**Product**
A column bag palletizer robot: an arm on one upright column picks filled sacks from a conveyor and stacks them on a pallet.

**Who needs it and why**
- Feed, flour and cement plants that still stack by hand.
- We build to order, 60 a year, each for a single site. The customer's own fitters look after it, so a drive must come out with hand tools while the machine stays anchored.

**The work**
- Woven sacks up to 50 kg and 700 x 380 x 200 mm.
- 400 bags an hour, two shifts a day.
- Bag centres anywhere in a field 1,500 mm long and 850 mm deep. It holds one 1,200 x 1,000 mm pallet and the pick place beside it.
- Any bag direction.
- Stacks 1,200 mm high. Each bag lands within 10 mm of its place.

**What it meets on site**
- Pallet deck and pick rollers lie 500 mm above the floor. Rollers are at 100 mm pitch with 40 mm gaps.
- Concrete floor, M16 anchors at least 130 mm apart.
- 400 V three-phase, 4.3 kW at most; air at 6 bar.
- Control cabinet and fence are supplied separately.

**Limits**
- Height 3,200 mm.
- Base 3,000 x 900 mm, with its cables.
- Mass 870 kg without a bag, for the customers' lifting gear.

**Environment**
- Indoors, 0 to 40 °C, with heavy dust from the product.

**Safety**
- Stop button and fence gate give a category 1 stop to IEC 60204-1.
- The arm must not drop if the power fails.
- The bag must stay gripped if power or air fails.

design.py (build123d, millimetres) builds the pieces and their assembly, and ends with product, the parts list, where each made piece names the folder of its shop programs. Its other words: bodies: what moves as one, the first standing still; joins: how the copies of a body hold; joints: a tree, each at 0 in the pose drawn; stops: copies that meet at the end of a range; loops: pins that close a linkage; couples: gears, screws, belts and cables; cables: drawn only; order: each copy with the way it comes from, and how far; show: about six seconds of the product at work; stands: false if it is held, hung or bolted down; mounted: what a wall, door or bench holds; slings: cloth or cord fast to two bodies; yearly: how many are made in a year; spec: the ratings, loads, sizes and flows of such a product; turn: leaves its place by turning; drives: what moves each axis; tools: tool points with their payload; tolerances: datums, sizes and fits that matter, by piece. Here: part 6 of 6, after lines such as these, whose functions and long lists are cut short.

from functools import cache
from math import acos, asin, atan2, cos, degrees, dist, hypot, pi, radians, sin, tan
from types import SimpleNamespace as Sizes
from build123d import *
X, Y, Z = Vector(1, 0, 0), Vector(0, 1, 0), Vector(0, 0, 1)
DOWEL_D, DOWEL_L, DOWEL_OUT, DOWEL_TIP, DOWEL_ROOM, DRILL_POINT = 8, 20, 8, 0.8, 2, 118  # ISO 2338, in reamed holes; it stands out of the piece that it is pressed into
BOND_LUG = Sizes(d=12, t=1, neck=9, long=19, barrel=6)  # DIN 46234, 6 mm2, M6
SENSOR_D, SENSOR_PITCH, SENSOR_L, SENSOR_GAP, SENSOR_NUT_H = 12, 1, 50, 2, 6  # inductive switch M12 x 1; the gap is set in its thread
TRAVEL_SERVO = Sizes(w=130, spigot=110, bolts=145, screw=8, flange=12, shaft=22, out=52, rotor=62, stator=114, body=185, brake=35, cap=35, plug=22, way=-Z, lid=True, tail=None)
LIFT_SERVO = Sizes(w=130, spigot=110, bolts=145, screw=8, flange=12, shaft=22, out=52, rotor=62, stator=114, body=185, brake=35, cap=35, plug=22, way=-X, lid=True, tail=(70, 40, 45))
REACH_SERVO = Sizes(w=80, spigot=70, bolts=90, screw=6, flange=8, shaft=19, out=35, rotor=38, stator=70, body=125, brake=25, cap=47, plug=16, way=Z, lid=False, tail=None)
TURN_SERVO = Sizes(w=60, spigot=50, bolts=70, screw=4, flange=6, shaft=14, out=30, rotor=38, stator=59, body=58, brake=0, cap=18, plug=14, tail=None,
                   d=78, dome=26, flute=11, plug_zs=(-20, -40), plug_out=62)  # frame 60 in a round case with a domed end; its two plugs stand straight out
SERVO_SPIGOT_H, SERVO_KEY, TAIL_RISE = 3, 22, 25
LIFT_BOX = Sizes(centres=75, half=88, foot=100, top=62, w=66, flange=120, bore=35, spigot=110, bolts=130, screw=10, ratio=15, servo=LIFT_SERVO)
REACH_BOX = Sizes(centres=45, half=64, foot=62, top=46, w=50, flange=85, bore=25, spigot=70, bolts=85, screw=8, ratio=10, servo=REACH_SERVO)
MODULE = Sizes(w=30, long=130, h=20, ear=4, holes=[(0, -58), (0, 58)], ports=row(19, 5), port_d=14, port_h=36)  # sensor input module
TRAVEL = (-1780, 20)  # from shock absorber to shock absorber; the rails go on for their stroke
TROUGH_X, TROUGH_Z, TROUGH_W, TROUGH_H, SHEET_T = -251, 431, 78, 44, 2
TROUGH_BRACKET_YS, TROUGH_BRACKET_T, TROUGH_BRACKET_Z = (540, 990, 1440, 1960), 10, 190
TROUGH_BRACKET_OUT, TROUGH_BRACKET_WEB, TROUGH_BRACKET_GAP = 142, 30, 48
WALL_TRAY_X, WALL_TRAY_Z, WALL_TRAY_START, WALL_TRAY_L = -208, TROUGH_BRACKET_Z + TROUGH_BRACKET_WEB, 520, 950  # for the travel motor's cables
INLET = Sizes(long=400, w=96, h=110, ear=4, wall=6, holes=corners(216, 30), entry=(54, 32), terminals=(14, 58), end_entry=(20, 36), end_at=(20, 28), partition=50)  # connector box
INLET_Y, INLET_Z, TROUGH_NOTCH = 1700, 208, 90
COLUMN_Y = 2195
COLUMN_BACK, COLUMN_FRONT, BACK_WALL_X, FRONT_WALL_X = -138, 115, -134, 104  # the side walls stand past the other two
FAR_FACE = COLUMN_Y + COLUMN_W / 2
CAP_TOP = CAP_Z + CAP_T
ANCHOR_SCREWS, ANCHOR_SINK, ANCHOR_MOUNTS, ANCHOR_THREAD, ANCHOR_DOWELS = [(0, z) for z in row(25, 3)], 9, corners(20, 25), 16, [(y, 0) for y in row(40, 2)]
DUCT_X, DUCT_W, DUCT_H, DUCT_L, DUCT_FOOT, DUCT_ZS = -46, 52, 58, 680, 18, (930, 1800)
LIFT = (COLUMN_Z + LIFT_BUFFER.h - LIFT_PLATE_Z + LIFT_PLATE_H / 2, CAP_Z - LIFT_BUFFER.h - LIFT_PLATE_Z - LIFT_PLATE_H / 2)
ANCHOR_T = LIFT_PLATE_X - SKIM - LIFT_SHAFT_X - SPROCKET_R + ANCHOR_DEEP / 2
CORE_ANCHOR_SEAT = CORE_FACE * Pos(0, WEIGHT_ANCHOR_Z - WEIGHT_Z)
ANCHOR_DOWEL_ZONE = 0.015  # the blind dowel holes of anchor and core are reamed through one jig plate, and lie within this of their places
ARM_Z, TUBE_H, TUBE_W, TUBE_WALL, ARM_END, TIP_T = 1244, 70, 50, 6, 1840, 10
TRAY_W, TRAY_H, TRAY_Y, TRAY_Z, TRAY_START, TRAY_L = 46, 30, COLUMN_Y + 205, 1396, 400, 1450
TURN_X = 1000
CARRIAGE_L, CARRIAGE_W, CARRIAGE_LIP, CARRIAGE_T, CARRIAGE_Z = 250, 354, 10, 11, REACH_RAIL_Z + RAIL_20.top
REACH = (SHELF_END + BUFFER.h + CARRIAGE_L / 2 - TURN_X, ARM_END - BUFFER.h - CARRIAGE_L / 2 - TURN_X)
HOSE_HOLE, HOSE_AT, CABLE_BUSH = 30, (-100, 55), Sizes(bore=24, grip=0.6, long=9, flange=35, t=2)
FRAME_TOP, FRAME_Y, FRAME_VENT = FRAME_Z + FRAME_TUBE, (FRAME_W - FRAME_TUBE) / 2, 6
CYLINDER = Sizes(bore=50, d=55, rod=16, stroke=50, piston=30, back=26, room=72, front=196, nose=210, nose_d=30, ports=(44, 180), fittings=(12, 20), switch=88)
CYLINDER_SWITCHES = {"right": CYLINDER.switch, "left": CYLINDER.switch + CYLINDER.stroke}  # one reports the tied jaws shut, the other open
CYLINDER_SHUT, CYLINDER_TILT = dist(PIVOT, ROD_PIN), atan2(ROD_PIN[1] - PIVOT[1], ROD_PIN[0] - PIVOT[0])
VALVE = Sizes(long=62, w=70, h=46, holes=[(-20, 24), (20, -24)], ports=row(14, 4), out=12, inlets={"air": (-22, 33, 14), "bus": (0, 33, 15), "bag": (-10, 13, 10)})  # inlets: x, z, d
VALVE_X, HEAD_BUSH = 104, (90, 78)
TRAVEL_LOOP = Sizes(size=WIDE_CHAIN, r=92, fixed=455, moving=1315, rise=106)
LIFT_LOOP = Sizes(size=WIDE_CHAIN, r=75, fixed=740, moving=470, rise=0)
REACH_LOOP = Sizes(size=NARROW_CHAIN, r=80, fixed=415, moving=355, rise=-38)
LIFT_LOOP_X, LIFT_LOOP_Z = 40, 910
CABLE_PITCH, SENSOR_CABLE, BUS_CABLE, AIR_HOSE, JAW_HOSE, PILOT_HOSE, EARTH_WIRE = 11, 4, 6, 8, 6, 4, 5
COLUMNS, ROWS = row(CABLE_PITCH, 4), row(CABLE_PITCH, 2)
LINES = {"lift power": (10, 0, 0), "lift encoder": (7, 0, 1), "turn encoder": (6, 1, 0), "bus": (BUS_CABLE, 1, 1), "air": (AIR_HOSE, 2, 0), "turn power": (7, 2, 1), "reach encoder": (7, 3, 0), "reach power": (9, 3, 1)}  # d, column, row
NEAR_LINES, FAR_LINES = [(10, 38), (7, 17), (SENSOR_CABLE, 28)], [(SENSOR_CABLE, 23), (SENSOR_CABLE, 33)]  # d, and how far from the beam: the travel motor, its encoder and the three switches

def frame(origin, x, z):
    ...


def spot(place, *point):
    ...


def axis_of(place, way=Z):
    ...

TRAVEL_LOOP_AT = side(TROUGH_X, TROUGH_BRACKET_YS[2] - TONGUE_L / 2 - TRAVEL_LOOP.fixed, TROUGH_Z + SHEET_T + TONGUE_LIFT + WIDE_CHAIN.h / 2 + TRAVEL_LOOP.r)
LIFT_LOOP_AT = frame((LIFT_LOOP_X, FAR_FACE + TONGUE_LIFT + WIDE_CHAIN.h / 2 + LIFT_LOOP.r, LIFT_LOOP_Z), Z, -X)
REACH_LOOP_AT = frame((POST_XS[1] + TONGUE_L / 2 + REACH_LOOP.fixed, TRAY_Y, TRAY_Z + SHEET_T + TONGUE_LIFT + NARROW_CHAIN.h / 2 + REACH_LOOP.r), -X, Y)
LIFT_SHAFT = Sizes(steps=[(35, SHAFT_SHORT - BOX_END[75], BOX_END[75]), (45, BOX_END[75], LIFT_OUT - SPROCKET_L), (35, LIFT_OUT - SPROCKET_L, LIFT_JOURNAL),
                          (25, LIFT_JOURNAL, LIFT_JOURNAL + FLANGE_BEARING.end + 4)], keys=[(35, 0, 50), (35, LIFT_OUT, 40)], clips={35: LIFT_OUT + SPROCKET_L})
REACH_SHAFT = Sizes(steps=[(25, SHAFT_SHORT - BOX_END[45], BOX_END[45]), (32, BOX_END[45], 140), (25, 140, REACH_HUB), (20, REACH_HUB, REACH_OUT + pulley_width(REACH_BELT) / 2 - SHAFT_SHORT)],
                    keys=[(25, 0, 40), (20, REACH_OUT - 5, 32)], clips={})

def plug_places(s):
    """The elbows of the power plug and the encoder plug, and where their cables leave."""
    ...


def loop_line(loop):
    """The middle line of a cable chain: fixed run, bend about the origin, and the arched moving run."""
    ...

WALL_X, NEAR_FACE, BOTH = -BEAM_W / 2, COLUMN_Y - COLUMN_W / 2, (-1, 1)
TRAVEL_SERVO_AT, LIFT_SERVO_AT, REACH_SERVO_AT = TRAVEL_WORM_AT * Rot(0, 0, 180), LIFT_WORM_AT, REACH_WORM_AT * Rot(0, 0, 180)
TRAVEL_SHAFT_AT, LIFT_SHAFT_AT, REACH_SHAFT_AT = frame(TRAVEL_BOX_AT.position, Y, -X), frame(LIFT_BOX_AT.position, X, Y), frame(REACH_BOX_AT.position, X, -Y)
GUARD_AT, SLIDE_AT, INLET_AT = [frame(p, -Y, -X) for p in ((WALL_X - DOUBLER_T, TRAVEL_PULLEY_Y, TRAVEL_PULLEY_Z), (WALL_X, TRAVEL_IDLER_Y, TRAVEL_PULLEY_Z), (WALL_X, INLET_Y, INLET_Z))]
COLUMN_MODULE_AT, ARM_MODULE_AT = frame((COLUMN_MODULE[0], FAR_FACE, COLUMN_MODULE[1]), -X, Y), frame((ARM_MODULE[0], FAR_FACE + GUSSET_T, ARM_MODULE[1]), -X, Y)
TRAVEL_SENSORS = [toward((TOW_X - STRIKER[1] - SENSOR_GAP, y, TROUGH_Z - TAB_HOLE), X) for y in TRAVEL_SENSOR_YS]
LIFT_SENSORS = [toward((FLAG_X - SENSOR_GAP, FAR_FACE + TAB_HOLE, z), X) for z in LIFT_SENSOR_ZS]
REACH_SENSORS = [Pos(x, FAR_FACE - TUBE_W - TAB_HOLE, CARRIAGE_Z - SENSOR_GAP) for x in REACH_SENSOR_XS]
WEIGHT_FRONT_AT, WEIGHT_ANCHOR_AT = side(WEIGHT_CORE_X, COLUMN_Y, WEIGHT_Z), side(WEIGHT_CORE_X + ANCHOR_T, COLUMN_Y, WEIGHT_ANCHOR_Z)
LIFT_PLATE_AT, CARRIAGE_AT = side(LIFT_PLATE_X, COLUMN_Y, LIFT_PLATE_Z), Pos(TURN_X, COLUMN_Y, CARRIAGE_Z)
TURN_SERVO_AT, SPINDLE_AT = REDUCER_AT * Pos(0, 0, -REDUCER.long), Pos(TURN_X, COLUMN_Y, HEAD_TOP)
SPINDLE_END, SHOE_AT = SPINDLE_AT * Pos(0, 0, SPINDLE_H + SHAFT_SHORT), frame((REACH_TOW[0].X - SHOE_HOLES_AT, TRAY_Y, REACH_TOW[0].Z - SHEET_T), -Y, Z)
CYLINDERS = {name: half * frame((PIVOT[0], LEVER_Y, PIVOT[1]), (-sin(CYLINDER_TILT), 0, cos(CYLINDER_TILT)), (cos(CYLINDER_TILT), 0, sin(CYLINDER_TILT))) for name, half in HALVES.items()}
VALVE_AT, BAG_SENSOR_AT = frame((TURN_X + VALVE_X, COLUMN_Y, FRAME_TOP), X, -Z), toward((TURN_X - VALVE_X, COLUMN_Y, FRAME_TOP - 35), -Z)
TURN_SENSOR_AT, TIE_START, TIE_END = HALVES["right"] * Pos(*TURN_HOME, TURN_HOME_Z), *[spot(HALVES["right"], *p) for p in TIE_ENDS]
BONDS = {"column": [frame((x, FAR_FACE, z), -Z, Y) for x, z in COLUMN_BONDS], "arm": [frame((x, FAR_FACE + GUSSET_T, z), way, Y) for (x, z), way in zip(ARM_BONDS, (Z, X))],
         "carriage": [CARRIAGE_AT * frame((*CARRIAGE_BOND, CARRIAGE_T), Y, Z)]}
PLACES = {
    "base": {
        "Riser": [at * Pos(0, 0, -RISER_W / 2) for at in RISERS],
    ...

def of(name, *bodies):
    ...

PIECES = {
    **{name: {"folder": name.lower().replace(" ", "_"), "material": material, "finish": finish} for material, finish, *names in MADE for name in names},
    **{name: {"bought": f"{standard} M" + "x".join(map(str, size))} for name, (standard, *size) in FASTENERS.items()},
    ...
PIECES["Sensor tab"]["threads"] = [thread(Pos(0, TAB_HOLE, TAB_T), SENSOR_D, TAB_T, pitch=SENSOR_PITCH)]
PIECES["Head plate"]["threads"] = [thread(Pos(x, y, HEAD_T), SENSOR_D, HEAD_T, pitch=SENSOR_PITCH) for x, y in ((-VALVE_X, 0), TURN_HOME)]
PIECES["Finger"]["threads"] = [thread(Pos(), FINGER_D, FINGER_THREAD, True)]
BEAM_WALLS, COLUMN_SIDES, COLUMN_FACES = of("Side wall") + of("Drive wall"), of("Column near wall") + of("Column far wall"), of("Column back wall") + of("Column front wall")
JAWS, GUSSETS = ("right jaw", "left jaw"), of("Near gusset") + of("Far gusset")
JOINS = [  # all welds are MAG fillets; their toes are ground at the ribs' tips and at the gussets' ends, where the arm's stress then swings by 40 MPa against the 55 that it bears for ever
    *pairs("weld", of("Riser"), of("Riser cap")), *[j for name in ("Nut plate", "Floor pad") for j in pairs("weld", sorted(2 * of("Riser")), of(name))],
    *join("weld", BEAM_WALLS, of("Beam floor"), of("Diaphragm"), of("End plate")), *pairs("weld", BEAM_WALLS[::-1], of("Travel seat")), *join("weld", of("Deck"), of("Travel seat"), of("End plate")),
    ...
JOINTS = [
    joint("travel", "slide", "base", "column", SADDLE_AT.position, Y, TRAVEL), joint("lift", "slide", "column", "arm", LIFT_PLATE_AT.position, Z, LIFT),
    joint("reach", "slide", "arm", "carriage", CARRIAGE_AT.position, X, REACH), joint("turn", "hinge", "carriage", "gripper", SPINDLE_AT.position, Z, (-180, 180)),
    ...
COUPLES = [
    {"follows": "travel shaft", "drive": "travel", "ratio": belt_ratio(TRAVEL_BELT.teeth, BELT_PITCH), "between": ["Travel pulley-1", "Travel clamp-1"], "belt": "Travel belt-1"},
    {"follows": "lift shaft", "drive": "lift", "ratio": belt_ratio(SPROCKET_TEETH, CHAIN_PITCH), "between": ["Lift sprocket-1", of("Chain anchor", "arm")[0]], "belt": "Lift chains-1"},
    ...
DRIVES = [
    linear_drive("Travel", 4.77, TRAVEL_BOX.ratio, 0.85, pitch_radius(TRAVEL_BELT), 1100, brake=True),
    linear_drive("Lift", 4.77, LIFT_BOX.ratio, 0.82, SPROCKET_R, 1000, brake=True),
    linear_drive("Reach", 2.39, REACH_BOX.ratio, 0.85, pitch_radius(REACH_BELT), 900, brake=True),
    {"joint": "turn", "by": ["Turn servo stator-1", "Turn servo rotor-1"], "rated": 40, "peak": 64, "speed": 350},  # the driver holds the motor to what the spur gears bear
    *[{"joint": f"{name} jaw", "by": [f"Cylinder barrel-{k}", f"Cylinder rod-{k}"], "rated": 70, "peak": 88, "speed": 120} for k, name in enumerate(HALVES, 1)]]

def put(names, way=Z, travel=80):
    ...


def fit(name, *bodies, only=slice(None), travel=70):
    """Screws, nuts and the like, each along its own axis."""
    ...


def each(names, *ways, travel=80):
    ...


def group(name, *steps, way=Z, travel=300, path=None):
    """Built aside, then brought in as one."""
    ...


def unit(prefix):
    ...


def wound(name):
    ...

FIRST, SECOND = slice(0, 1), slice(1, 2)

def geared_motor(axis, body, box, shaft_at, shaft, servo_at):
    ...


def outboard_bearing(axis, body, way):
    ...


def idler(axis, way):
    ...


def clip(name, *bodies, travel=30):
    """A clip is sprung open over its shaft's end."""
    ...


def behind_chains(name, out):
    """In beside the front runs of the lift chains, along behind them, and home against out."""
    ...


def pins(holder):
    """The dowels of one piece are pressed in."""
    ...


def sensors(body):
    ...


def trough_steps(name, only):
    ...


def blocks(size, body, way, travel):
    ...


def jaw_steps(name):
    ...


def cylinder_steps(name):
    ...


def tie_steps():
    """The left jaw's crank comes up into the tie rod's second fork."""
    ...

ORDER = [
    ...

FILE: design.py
    *put(of("Travel rail")), *fit("Rail screw M8", "base"), *blocks(30, "column", Y, 600),
    # the column, with its rails and return sprockets; the counterweight is lowered in on its rail
    *group("column", put(of("Column front wall")), put(of("Lift seat"), X), each(COLUMN_SIDES, -Y, Y), put(of("Column back wall"), -X), put(of("Saddle"), -Z), each(of("Cap lug"), -Y, Y, -Y, Y), put(of("Sensor tab", "column"), Y),
           pins("Saddle"), fit("Blanking screw", "column"), put(of("Lift rail"), X), fit("Rail screw M8", "column"),
           group("return sprockets", put(of("Return plate")), put(of("Return web"), -X), *[put([f"Return sprocket-{k}", f"Return sprocket ring-{k}"], -X) for k in (1, 2)], put(of("Return axle"), Y), clip("Circlip 20", "column"), way=X, travel=120),
           fit("Washer M6"), fit("Return screw"), fit("Lift buffer", only=slice(0, 2))), *fit("Spring washer", "column"), *fit("Saddle screw"),
    *group("counterweight", put(of("Weight rail")), blocks(30, "counterweight", Z, 950), put(of("Weight core"), X), fit("Weight screw", travel=100), pins("Weight core"), put(of("Chain anchor", "counterweight"), X),
           each(of("Weight cheek"), -Y, Y), fit("Weight rod", travel=330), fit("Weight nut"), travel=2100), *fit("Weight rail screw"),
    # travel belt, trays and trough
    *group("tow plate", put(of("Tow plate")), put(of("Striker"), -X), put(of("Tow shelf"), -X), way=-X, travel=120), *fit("Tow screw"),
    *group("travel idler", put(of("Idler slide")), put(of("Travel axle"), -X), idler("Travel", -X), clip("Circlip 25", "base"), way=-X, travel=100), *fit("Slide washer"), *fit("Slide screw"), *fit("Jack screw"),
    {"put": of("Wall tray"), "path": [list(Z * 10), list(X * 4), list(Z * 260)]}, *fit("Wall tray screw"), *wound("Travel belt"), *put(of("Travel clamp"), -Z, 30), *fit("Travel clamp screw", travel=30),
    *put(unit("Connector box"), -X), *fit("Bracket screw", "base"), *trough_steps("Trough", FIRST), *trough_steps("Far trough", slice(1, 3)), *fit("Tray screw", "base"),
    # the cap with the lift drive, the chains and the arm; two bars carry the counterweight until the chains are anchored
    *blocks(30, "arm", Z, 1600),
    *group("cap", geared_motor("Lift", "column", LIFT_BOX, LIFT_SHAFT_AT, LIFT_SHAFT, LIFT_SERVO_AT), fit("Key 10x40"), each(of("Lift sprocket"), Y, Y, travel=160), clip("Circlip 35", "lift shaft", travel=120), outboard_bearing("Lift", "column", Y),
           group("cap with dowels", put(of("Cap")), pins("Cap"), way=-Z, travel=80), fit("Gearbox screw M10", "column"), fit("Stand screw", "column"), fit("Lift buffer", only=slice(2, 4)), fit("Cable bush", "column")), *fit("Cap bolt"),
    *wound("Lift chains"), *behind_chains("Chain keeper", X * (FRONT_WALL_X + 2 - WEIGHT_ANCHOR_AT.position.X)), *fit("Anchor screw", travel=170),
    *behind_chains("Window cover", X * 3), *put(["Window cover-2"], -X), *fit("Window screw"),
    *put(of("Chain anchor", "arm"), X), *behind_chains("Tapped keeper", X * -2), *fit("Keeper screw"),
    *group("arm", put(of("Arm tube")), put(of("Reach seat")), put(of("Idler bracket"), Y), put(of("Lift plate"), -X), put(of("Arm rib"), -Z), put(of("Buffer bar"), -X), put(of("Arm tip plate"), X), each(GUSSETS, -Y, Y), put(of("Drive shelf")),
           put(of("Buffer lug")), put(of("Tray post"), Y), put(of("Sensor tab", "arm"), -Y), pins("Lift plate"), pins("Drive shelf"), way=X),
    *fit("Spring washer", "arm"), *fit("Lift plate screw"), *fit("Washer M8", "arm"), *fit("Arm anchor screw"),
    *put(of("Sprocket hood"), Z, 200), *fit("Tray screw", "column"),
    # reach drive, carriage and spindle
    *put(of("Reach rail")), *fit("Rail screw M5"), *blocks(20, "carriage", X, 1100), *sensors("arm"),
    *group("reach drive", geared_motor("Reach", "arm", REACH_BOX, REACH_SHAFT_AT, REACH_SHAFT, REACH_SERVO_AT), outboard_bearing("Reach", "arm", -Y), fit("Key 6x32"), put(of("Reach pulley"), -Y),
           fit("End washer", "reach shaft", only=SECOND), fit("End screw", "reach shaft", only=SECOND)), *fit("Gearbox screw M8"), *fit("Stand screw", "arm"), *fit("Buffer"),
    *put(of("Reach axle"), -Y), *fit("Axle washer"), *fit("Axle nut"), *fit("Tension screw"), *idler("Reach", -Y), *fit("Idler cap"), *fit("Idler washer"), *fit("Idler bolt"),
    *group("carriage", put(of("Carriage plate")), pins("Carriage plate"), fit("Cable bush", "carriage"),
           group("spindle housing", put(of("Spindle housing")), put(["Taper bearing cup-1", "Taper bearing cone-1"], -Z), put(of("Spindle seal"), -Z), way=-Z, travel=80), fit("Flange screw", "carriage"),
           put(of("Spindle"), -Z, 170), put(["Taper bearing cup-2", "Taper bearing cone-2"]), put(of("Spindle locknut")),
           [{"put": of("Key 8x25"), "path": [list(X * 8), list(Z * 60)]}], put(of("Turn wheel")), fit("End washer", "gripper"), fit("End screw", "gripper"),
           group("gear case", put(of("Gear case")), fit("Grease plug"), put(unit("Turn reducer")), fit("Reducer screw"), put(of("Turn pinion"), -Z), travel=80), fit("Gear case screw"),
           group("home flag", put(of("Home flag")), put(of("Flag nut")), way=-Z, travel=40), put(unit("Turn servo")), fit("Motor screw M4", travel=90)), *fit("Carriage screw"),
    *put(of("Clamp pad")), *wound("Reach belt"), *put(of("Reach clamp"), Z, 25), *fit("Reach clamp screw", travel=45),
    # the gripper
    *group("gripper", put(of("Frame tube")), each(of("Frame end"), X, -X), put(of("Head plate")), put(of("Cylinder lug"), -Z), fit("Pivot bush", "gripper"), fit("Cable bush", "gripper"),
           put(of("Valve terminal"), -Z), fit("Valve screw"), fit("Bag sensor"), sensors("gripper"), jaw_steps("right"), tie_steps(), fit("Tube sleeve"), fit("Pillow bolt"), fit("Pillow nut", travel=25),
           cylinder_steps("right"), cylinder_steps("left"), way=-Z, travel=100), *fit("Flange screw", "gripper", travel=30),
    # sensors, earth bonds, ducts and cable chains
    *sensors("column"), *fit("Bond lug", travel=20), *fit("Bond washer", travel=20), *fit("Bond screw", travel=20),
    *fit("Cable duct"), *fit("Duct screw"), *fit("Input module"), *fit("Module screw"), *put(of("Arm tray")), *fit("Tray screw", "arm"),
    *fit("Travel tow bracket"), *fit("Lift tow bracket"), *fit("Reach tow bracket"), *fit("Bracket screw", "column", "arm", "carriage", travel=30), *fit("Chain shoe"),
    *wound("Travel cable chain"), *wound("Lift cable chain"), *wound("Reach cable chain"), *fit("Long chain screw", travel=30), *fit("Chain screw", travel=30), *fit("Shoe screw", travel=30)]


# ---------------------------------------------------------------- cables and air
def run(body, r, across, *points):
    """Stations along a way whose corners are rounded with r; each station's x lies across the way."""
    points = [Vector(p) for p in points]
    ways = [(b - a).normalized() for a, b in zip(points, points[1:])]
    across = (across - ways[0] * across.dot(ways[0])).normalized()
    stations = [frame(points[0], across, ways[0])]
    for corner, a, b in zip(points[1:], ways, ways[1:]):
        back, turned = r * tan(radians(a.get_angle(b)) / 2), across.rotate(Axis((0, 0, 0), a.cross(b)), a.get_angle(b))
        stations += [frame(corner - a * back, across, a), frame(corner + b * back, turned, b)]
        across = turned
    return [(body, at) for at in stations + [frame(points[-1], across, ways[-1])]]


def carried(at, loop, *bodies):
    """Stations through a cable chain: fixed end, three on the bend, moving end."""
    fixed, bend, moving = loop_line(loop)
    places = [(fixed, 0), (bend, 0), (bend, 0.5), (bend, 1), (moving, 1)]
    return [(body, at * frame(edge @ t, Z, edge % t)) for body, (edge, t) in zip(bodies, places)]


def lay(stations, u=0, v=0):
    """One cable's points, u across and v above the middle of a bundle."""
    return [[body, [round(c, 1) for c in spot(at, u, v)], [round(c, 3) for c in axis_of(at)]] for body, at in stations]


def lead(body, d, *points, r=None):
    return lay(run(body, r or 3 * d, Vector(1, 2, 3), *points))


def after(points, *steps):
    """Goes on from a cable's last point: each step sets the coordinates that it names."""
    places = [Vector(points[-1][1])]
    for step in steps:
        places.append(Vector(*[step.get(c, old) for c, old in zip("xyz", places[-1])]) if isinstance(step, dict) else Vector(step))
    return places


def onward(points, body, d, *steps, r=None):
    return points + lead(body, d, *after(points, *steps), r=r)[1:]


def cable(d, points, finish="black rubber"):
    return {"d": d, "finish": finish, "through": points}


def plugs(at, servo):
    tails = [(TAIL_RISE - servo.tail[0] / 2, 0, -servo.body - servo.cap - servo.tail[2] / 2)] if servo.tail else []
    return [spot(at, *end) for end in [end for _, end in plug_places(servo)] + tails]


def barrels(body):
    """Where the earth wire enters each lug, and a point in line with it."""
    return [[spot(at, BOND_LUG.long + out, 0, (BOND_LUG.barrel + BOND_LUG.t) / 2) for out in (0, 4 * EARTH_WIRE)] for at in BONDS[body]]


def ports(at):
    """Where the cables meet an input module's angled plugs."""
    return [spot(at, 0, y, MODULE.port_h - MODULE.port_d / 2 - 1) for y in MODULE.ports]


def tail(sensor):
    return spot(sensor, 0, 0, -SENSOR_L)


def coil(z):
    """A little over a turn round the spindle, down from z: the slack for half a turn each way."""
    angles = [("carriage", a) for a in (260, 330)] + [("gripper", a) for a in (455, 545, 635)]
    return [[body, [round(c, 1) for c in (TURN_X + COIL_R * cos(radians(a)), COLUMN_Y - COIL_R * sin(radians(a)), z - COIL_PITCH * (a - 180) / 360)],
             [round(c, 3) for c in (-sin(radians(a)), -cos(radians(a)), -COIL_PITCH / (2 * pi * COIL_R))]] for body, a in angles]


COIL_R, COIL_PITCH, HOSE_BOW_R = 72, 32, 45
DUCT_Y, PORT_R, TROUGH_IN, TRAY_IN = FAR_FACE + DUCT_H / 2, MODULE.port_d / 2, spot(TRAVEL_LOOP_AT, TRAVEL_LOOP.fixed, -TRAVEL_LOOP.r), spot(REACH_LOOP_AT, REACH_LOOP.fixed, -REACH_LOOP.r)
TRAVEL_WAY = carried(TRAVEL_LOOP_AT, TRAVEL_LOOP, "base", "base", "base", "base", "column")
LIFT_WAY = carried(LIFT_LOOP_AT, LIFT_LOOP, "column", "arm", "arm", "arm", "arm")
REACH_WAY = carried(REACH_LOOP_AT, REACH_LOOP, "arm", "carriage", "carriage", "carriage", "carriage")
COLUMN_IN_Z, DUCT_TOP = TRAVEL_WAY[-1][1].position.Z, DUCT_ZS[0] + DUCT_L
# Eight lines lie in two rows, with the earth wire between them, from the connector box through the travel chain and up the lower duct, where they turn flat to the wall
TRUNK = [*run("base", 48, Y, (WALL_X - INLET.terminals[1], INLET_Y, INLET_Z), (TROUGH_X - 100, INLET_Y, INLET_Z), (TROUGH_X - 100, INLET_Y, TROUGH_IN.Z), (TROUGH_X, INLET_Y, TROUGH_IN.Z), TROUGH_IN)[:-1], *TRAVEL_WAY,
         *run("column", 48, X, TRAVEL_WAY[-1][1].position, (TROUGH_X, DUCT_Y, COLUMN_IN_Z), (DUCT_X, DUCT_Y, COLUMN_IN_Z), (DUCT_X, DUCT_Y, DUCT_ZS[0]))[1:],
         *[("column", frame((DUCT_X, DUCT_Y, z), across, Z)) for z, across in (((DUCT_ZS[0] + DUCT_TOP) / 2, X - Y), (DUCT_TOP, X))]]
OVER_BEND = run("column", 42, X, (DUCT_X, DUCT_Y, DUCT_TOP), (DUCT_X, DUCT_Y, DUCT_TOP + 130), (LIFT_LOOP_X, DUCT_Y, DUCT_TOP + 130), (LIFT_LOOP_X, DUCT_Y, DUCT_TOP))[1:-1]
LIFT_OUT_AT = LIFT_WAY[-1][1].position
ONTO_ARM = run("arm", 42, -X, LIFT_OUT_AT, LIFT_OUT_AT + Z * 85, LIFT_OUT_AT + Z * 85 + X * 120)[1:]
COLUMN_PORTS, ARM_PORTS = ports(COLUMN_MODULE_AT), ports(ARM_MODULE_AT)
IN_TRAY, OVER_ROW = {"bus": -12, "turn power": -4, "turn encoder": 4, "air": 12}, 6


def up_column(name):
    return lay(TRUNK, COLUMNS[LINES[name][1]], ROWS[LINES[name][2]])


def to_arm(name):
    return lay(OVER_BEND[-1 if name == "bus" else 0:] + LIFT_WAY + ONTO_ARM, COLUMNS[LINES[name][1]], ROWS[LINES[name][2]])


def to_carriage(name):
    return lay(REACH_WAY, IN_TRAY[name])


def along_arm(name, x):
    """From the connector box up the column, through the lift chain and over its bracket, and along the tray through the reach chain."""
    return onward(up_column(name) + to_arm(name), "arm", LINES[name][0], {"x": x}, (x + 150, TRAY_Y + IN_TRAY[name], TRAY_Z + 55), (x + 260, TRAY_Y + IN_TRAY[name], TRAY_IN.Z), {"x": x + 320}) + to_carriage(name)


def into_valve(name, d, x, y):
    """Down through the head plate's grommet, x and y off its middle, and into a port on the valve terminal's side."""
    across, down, _ = VALVE.inlets[name]
    port, top = spot(VALVE_AT, across, -VALVE.w / 2 - VALVE.out, down), spot(SPINDLE_AT, HEAD_BUSH[0] + x, HEAD_BUSH[1] + y, CABLE_BUSH.t)
    return lead("gripper", d, top, (top.X, top.Y, port.Z), port)


def out_of_shoe(points, d, out, toward_point):
    """Over the shoe's nose, and round toward the motor's side; the last point lies where the bend ends."""
    return onward(points, "carriage", d, {"x": SHOE_AT.position.X - out}, toward_point)[:-1]

def to_valve(points, name, out, bow, y, z, *through):
    """In a bow beside the motor, down through the carriage, round the spindle, and on to the valve terminal."""
    d, hole = LINES[name][0], spot(CARRIAGE_AT, HOSE_AT[0], HOSE_AT[1] + y, CARRIAGE_T)
    top, waist = hole + Vector(-bow, 40, 112), hole + Vector(-bow, 0, 58)
    points = onward(out_of_shoe(points, d, out, top), "carriage", d, top, waist, hole + Z * 22, {"z": z + 38}, r=HOSE_BOW_R) + coil(z)
    return points + into_valve(name, d, *through)


def to_turn_servo(name, turn, out, z):
    d, (end, ahead) = LINES[name][0], [spot(TURN_SERVO_AT, 0, TURN_SERVO.plug_out + straight, z) for straight in (0, 40)]
    return cable(d, onward(out_of_shoe(along_arm(name, turn), d, out, ahead), "carriage", d, ahead, end))


def along_beam(d, out, side, *way):
    """From the terminals through one end of the connector box, along the beam's wall, and on. Each further point is a step, as for after."""
    start = spot(INLET_AT, side * (INLET.long / 2 - 3 * INLET.wall), INLET.end_at[0], out)
    return cable(d, lead("base", d, *after([["base", start]], *way)))


def jaw_lines(name, sign, front_x, rear_x, switch_x):
    """Two hoses and a switch cable, from the valve terminal to one cylinder, and the pilot hose that opens its check valve."""
    at, valve_x, top = CYLINDERS[name], TURN_X + VALVE_X - VALVE.long / 2 - 6, FRAME_TOP - VALVE.h
    lines, ends = [], sorted([spot(at, 0, -CYLINDER.d / 2 - 8, z) for z in CYLINDER.ports], key=lambda p: -p.X)
    for end, y, x in zip(ends, (VALVE.ports[3], VALVE.ports[2]), (front_x, rear_x)):
        y, out = COLUMN_Y + sign * y, COLUMN_Y + sign * 140
        lines.append(cable(JAW_HOSE, lead("gripper", JAW_HOSE, (valve_x, y, top + 10), (TURN_X + x, y, top + 10), (TURN_X + x, out, top - 10), (end.X, out, end.Z), end), "blue plastic"))
    pilot = [spot(at, 0, -CYLINDER.d / 2 - 4, z + s * d / 2) for z, d, s in zip(CYLINDER.ports, CYLINDER.fittings, (1, -1))]
    lines.append(cable(PILOT_HOSE, lead(f"{name} barrel", PILOT_HOSE, *pilot), "blue plastic"))
    switch, y = spot(at, CYLINDER.d / 2 + 5, 0, CYLINDER_SWITCHES[name]), COLUMN_Y + sign * VALVE.ports[3]
    return lines + [cable(3, lead("gripper", 3, (valve_x, y, top + 24), (TURN_X + switch_x, y, top + 24), (switch.X, switch.Y, top + 24), switch))]


def earth_wires():
    """From the connector box's stud to the column, from there to the arm, and from there to the carriage."""
    d, (column_in, column_out), (arm_in, arm_out), (carriage,) = EARTH_WIRE, barrels("column"), barrels("arm"), barrels("carriage")
    first = onward(lay(TRUNK), "column", d, {"z": DUCT_TOP + 25}, *column_in[::-1])
    second = onward(lead("column", d, *column_out, (LIFT_LOOP_X, LIFT_WAY[0][1].position.Y, column_out[1].Z - 50)) + lay(LIFT_WAY + ONTO_ARM), "arm", d, {"x": arm_in[0].X}, {"y": arm_in[0].Y}, arm_in[0])
    third = lead("arm", d, arm_out[0], arm_out[1] + X * 10, (arm_out[1].X + 10, TRAY_Y, TRAY_IN.Z + OVER_ROW), (TRAY_START + 40, TRAY_Y, TRAY_IN.Z + OVER_ROW)) + lay(REACH_WAY, 0, OVER_ROW)
    third = onward(third, "carriage", d, {"x": SHOE_AT.position.X - 22}, carriage[1] + Z * 110, carriage[1], carriage[0])
    return [cable(d, points, "#7fb52a plastic") for points in (first, second, third)]


NEAR_TAIL, WEB_X, WEB_CLEAR = tail(TRAVEL_SENSORS[0]), WALL_X - TROUGH_BRACKET_OUT + TROUGH_BRACKET_WEB / 2, TROUGH_BRACKET_T / 2 + SENSOR_CABLE
# The cabinet is left out: its four motor cables, four encoder cables, the bus and the air plug into the connector box. Nothing on the robot takes mains.
# Rails, all from the cabinet: 400 V 3~ 50 Hz, 16 A, through the main switch, a 16 A breaker and two contactors in series, to four servo drivers with braking resistors;
#   24 V DC, fused at 5 A for the three brakes and at 2 A for the bus, sensors and valves; 5 V, 0.3 A, from each driver for its encoder, and 3.6 V from a cell there that keeps its count of turns; filtered air at 6 bar.
# Earth: a 6 mm2 wire from the cabinet to the box's stud and the beam, and on through the chains to screws on column, arm and carriage; ducts and trays are screwed to bare seats.
#   Each motor has its own earth core as well. The gripper has only 24 V.
# Travel motor 1.5 kW, 3.5 A, peak 10.5 A, and its brake 24 V 0.8 A: driver 1 and its brake output, 4 x 1.5 + 2 x 0.75 mm2 screened, wall tray. Its encoder: driver 1, 3 x 2 x 0.25 mm2, beside it.
# Lift motor 1.5 kW, 3.5 A, peak 10.5 A, and its brake 24 V 0.8 A: driver 2 and its brake output, 4 x 1.5 + 2 x 0.75 mm2, travel chain and ducts. Its encoder: driver 2, beside it.
# Reach motor 0.75 kW, 1.8 A, peak 5.4 A, and its brake 24 V 0.4 A: driver 3 and its brake output, 4 x 1 + 2 x 0.5 mm2, travel and lift chains. Its encoder: driver 3, beside it.
# Turn motor 0.4 kW, 1 A, held to 0.7 A for the gears' sake: driver 4, 4 x 0.75 mm2, all three chains. Its encoder: driver 4, beside it.
# Limit and home switches, 24 V 10 mA each: the three of travel on terminals in the connector box, those of lift and reach on the column's and the arm's input module, that of the turn on the valve terminal.
#   From those terminals the three signals go to the controller's inputs on three poles of the bus socket; its other five are 24 V, 0 V, the bus pair and the screen.
# Bus with 24 V, 1.5 A: connector box, column module, arm module, valve terminal. The four valve coils, the pressure switch, both cylinder switches and the bag sensor hang on the valve terminal.
# The stop button on the cabinet's door and the fence's gate switch work a two-channel safety relay (stop category 1): all four drivers brake at their current limit, the column in 130 mm;
#   after 0.4 s the relay takes their torque off, drops both contactors and lets the three spring brakes fall. If the mains fail, the brakes fall at once,
#   and driver 4 shorts the turn motor through its resistor. The check valves keep the air in the cylinders at first, even if a hose bursts, but it leaks away in time: until the rod locks are in, the jaws may drop the bag.
# Cables are gripped in the grommets and on the combs of the chains' end brackets, and tied along their way; the ties are not drawn
CABLES = [
    *[along_beam(d, out, 1, {"y": end.Y + 170}, end + Y * 40, end) for (d, out), end in zip(NEAR_LINES, plugs(TRAVEL_SERVO_AT, TRAVEL_SERVO))],
    along_beam(*NEAR_LINES[2], 1, {"y": TROUGH_BRACKET_YS[0] + 170}, {"y": TROUGH_BRACKET_YS[0] + 120, "z": WALL_TRAY_Z + TRAY_H + 13}, {"y": TROUGH_BRACKET_YS[0] - WEB_CLEAR}, {"x": WEB_X}, {"z": NEAR_TAIL.Z}, {"y": NEAR_TAIL.Y}, NEAR_TAIL),
    *[along_beam(d, out, -1, {"y": TROUGH_BRACKET_YS[3] + WEB_CLEAR + SENSOR_CABLE + x}, {"x": WEB_X + x}, {"z": tail(sensor).Z}, {"y": tail(sensor).Y}, tail(sensor))
      for (d, out), x, sensor in zip(FAR_LINES, (4, -4), TRAVEL_SENSORS[1:])],
    *earth_wires(),
    *[cable(LINES[name][0], onward(up_column(name), "column", LINES[name][0], {"z": CAP_TOP + 60 + drop}, (x, COLUMN_Y + 60, CAP_TOP + 12), {"y": NEAR_FACE - 25 - drop}, (end.X, end.Y, CAP_TOP + 70 + 2 * drop), end))
      for name, x, drop, end in zip(("lift power", "lift encoder"), (-75, -45), (0, 20), plugs(LIFT_SERVO_AT, LIFT_SERVO))],
    *[cable(LINES[name][0], onward(up_column(name) + to_arm(name), "arm", LINES[name][0], {"x": end.X}, {"y": end.Y}, end))
      for name, end in zip(("reach power", "reach encoder"), plugs(REACH_SERVO_AT, REACH_SERVO))],
    to_turn_servo("turn power", 220, 29, TURN_SERVO.plug_zs[0]), to_turn_servo("turn encoder", 240, 32, TURN_SERVO.plug_zs[1]),
    cable(AIR_HOSE, to_valve(along_arm("air", 260), "air", 30, 38, -5, 1298, -6, 0), "white plastic"),
    cable(BUS_CABLE, onward(up_column("bus"), "column", BUS_CABLE, {"z": DUCT_ZS[1] - 30}, {"x": 0}, (0, COLUMN_PORTS[4].Y, COLUMN_PORTS[4].Z), COLUMN_PORTS[4] - X * PORT_R)),
    cable(BUS_CABLE, onward(lead("column", BUS_CABLE, COLUMN_PORTS[3] - X * PORT_R, COLUMN_PORTS[3] - X * 27, COLUMN_PORTS[3] - X * 27 - Z * 120) + to_arm("bus"), "arm", BUS_CABLE,
                            {"x": ARM_PORTS[4].X - 30}, {"y": ARM_PORTS[4].Y}, {"z": ARM_PORTS[4].Z}, ARM_PORTS[4] - X * PORT_R)),
    cable(BUS_CABLE, to_valve(lead("arm", BUS_CABLE, ARM_PORTS[3] + X * PORT_R, ARM_PORTS[3] + X * 50, (ARM_PORTS[3].X + 50, TRAY_Y + IN_TRAY["bus"], TRAY_IN.Z), (TRAY_START + 40, TRAY_Y + IN_TRAY["bus"], TRAY_IN.Z))
                              + to_carriage("bus"), "bus", 19, 24, 5, 1309, 6, 3)),
    *[cable(SENSOR_CABLE, lead("column", SENSOR_CABLE, tail(sensor), tail(sensor) - X * out, (tail(sensor).X - out, port.Y, port.Z), port + X * PORT_R))
      for sensor, out, port in zip(LIFT_SENSORS, (20, 14, 14), COLUMN_PORTS)],
    *[cable(SENSOR_CABLE, lead("arm", SENSOR_CABLE, tail(sensor), (tail(sensor).X, tail(sensor).Y, ARM_Z - 3), (tail(sensor).X - 20, y, ARM_Z - 3), (x, y, ARM_Z - 3), (x, port.Y, ARM_Z - 3), (x - 60, port.Y, port.Z), port + X * PORT_R))
      for sensor, x, y, port in zip(REACH_SENSORS, (368, 375, 382), (FAR_FACE - 40, FAR_FACE - 33, FAR_FACE - 26), ARM_PORTS)],
    cable(SENSOR_CABLE, lead("gripper", SENSOR_CABLE, tail(BAG_SENSOR_AT), tail(BAG_SENSOR_AT) + Z * 18, *[spot(SPINDLE_AT, x, HEAD_BUSH[1] - 7, z) for x, z in ((-74, 3), (50, 3), (HEAD_BUSH[0] + 3, 24), (HEAD_BUSH[0] + 3, CABLE_BUSH.t))])[:-1]
          + into_valve("bag", SENSOR_CABLE, 3, -7)),
    cable(SENSOR_CABLE, lead("gripper", SENSOR_CABLE, tail(TURN_SENSOR_AT), tail(TURN_SENSOR_AT) - Z * 18, *[spot(VALVE_AT, x, -VALVE.ports[1], VALVE.h - 24) for x in (-VALVE_X - 30, -VALVE.long / 2 - 6)])),
    *jaw_lines("right", 1, 35, -40, 0), *jaw_lines("left", -1, 35, -40, 45)]


product = {
    "name": "Single-column bag palletizer",
    "yearly": 60,
    "pieces": PIECES,
    "bodies": {body: [copy for name in pieces for copy in of(name, body)] for body, pieces in PLACES.items()},
    "joins": JOINS,
    "joints": JOINTS,
    "stops": [{"joint": name, "at": end, "between": [copy, stop]} for name, ends, copy, stops in (
        ("travel", TRAVEL, "Striker-1", of("Shock absorber rod")), ("lift", LIFT, "Lift plate-1", of("Lift buffer")[::2]), ("reach", REACH, "Carriage plate-1", of("Buffer"))) for end, stop in zip(ends, stops)],
    "loops": [*[{"between": [f"{name} rod", f"{name} jaw"], "at": list(spot(at, 0, 0, CYLINDER_SHUT)), "axis": [0, 1, 0]} for name, at in CYLINDERS.items()],
              {"between": ["tie rod", "left jaw"], "at": list(TIE_END), "axis": [0, 1, 0]}],
    "couples": COUPLES,
    "slings": [["Travel cable chain-1", "base", "column"], ["Lift cable chain-1", "column", "arm"], ["Reach cable chain-1", "arm", "carriage"]],
    "drives": DRIVES,
    "tools": [{"on": "Head plate-1", "at": [TURN_X, COLUMN_Y, 900], "payload_kg": 50}],  # a bag up to 700 x 380 x 200; the gripper is drawn
    "tolerances": {
        **{name: {"features": [{"at": list(spot(seat, y, z, -DOWEL_OUT / 2)), "size": "H7", "position": ANCHOR_DOWEL_ZONE} for y, z in ANCHOR_DOWELS]}
           for name, seat in (("Weight core", CORE_ANCHOR_SEAT), ("Chain anchor", frame((0, 0, -ANCHOR_T), X, -Z)))},
        # The dowels' holes of these pairs are reamed through both pieces, once they are lined up and screwed together
        "together": [["Drive wall", "Doubler"], ["Cap", "Lift stand"], ["Drive shelf", "Reach stand"], ["Carriage plate", "Gear case"]]},
    "cables": CABLES,
    "order": ORDER,
    "show": [
        {"move": {"lift": 350}, "seconds": 0.6},
        {"move": {"travel": -1150, "reach": 250, "turn": 90}, "seconds": 1.7},
        {"move": {"lift": -250}, "seconds": 1},
        {"move": {"right jaw": 33}, "seconds": 0.5},
        {"move": {"lift": 100}, "seconds": 0.6},
        {"move": {"travel": 0, "reach": 0, "turn": 0}, "seconds": 1.7},
        {"move": {"lift": 0}, "seconds": 0.4},
        {"move": {"right jaw": 0}, "seconds": 0.5}],
    "stands": False,
    "mounted": of("Riser"),  # eight M16 floor anchors, inside a fence; anchors and fence belong to the site
    "spec": {"grams": 870000, "volts": 400, "watts": 4300},
}
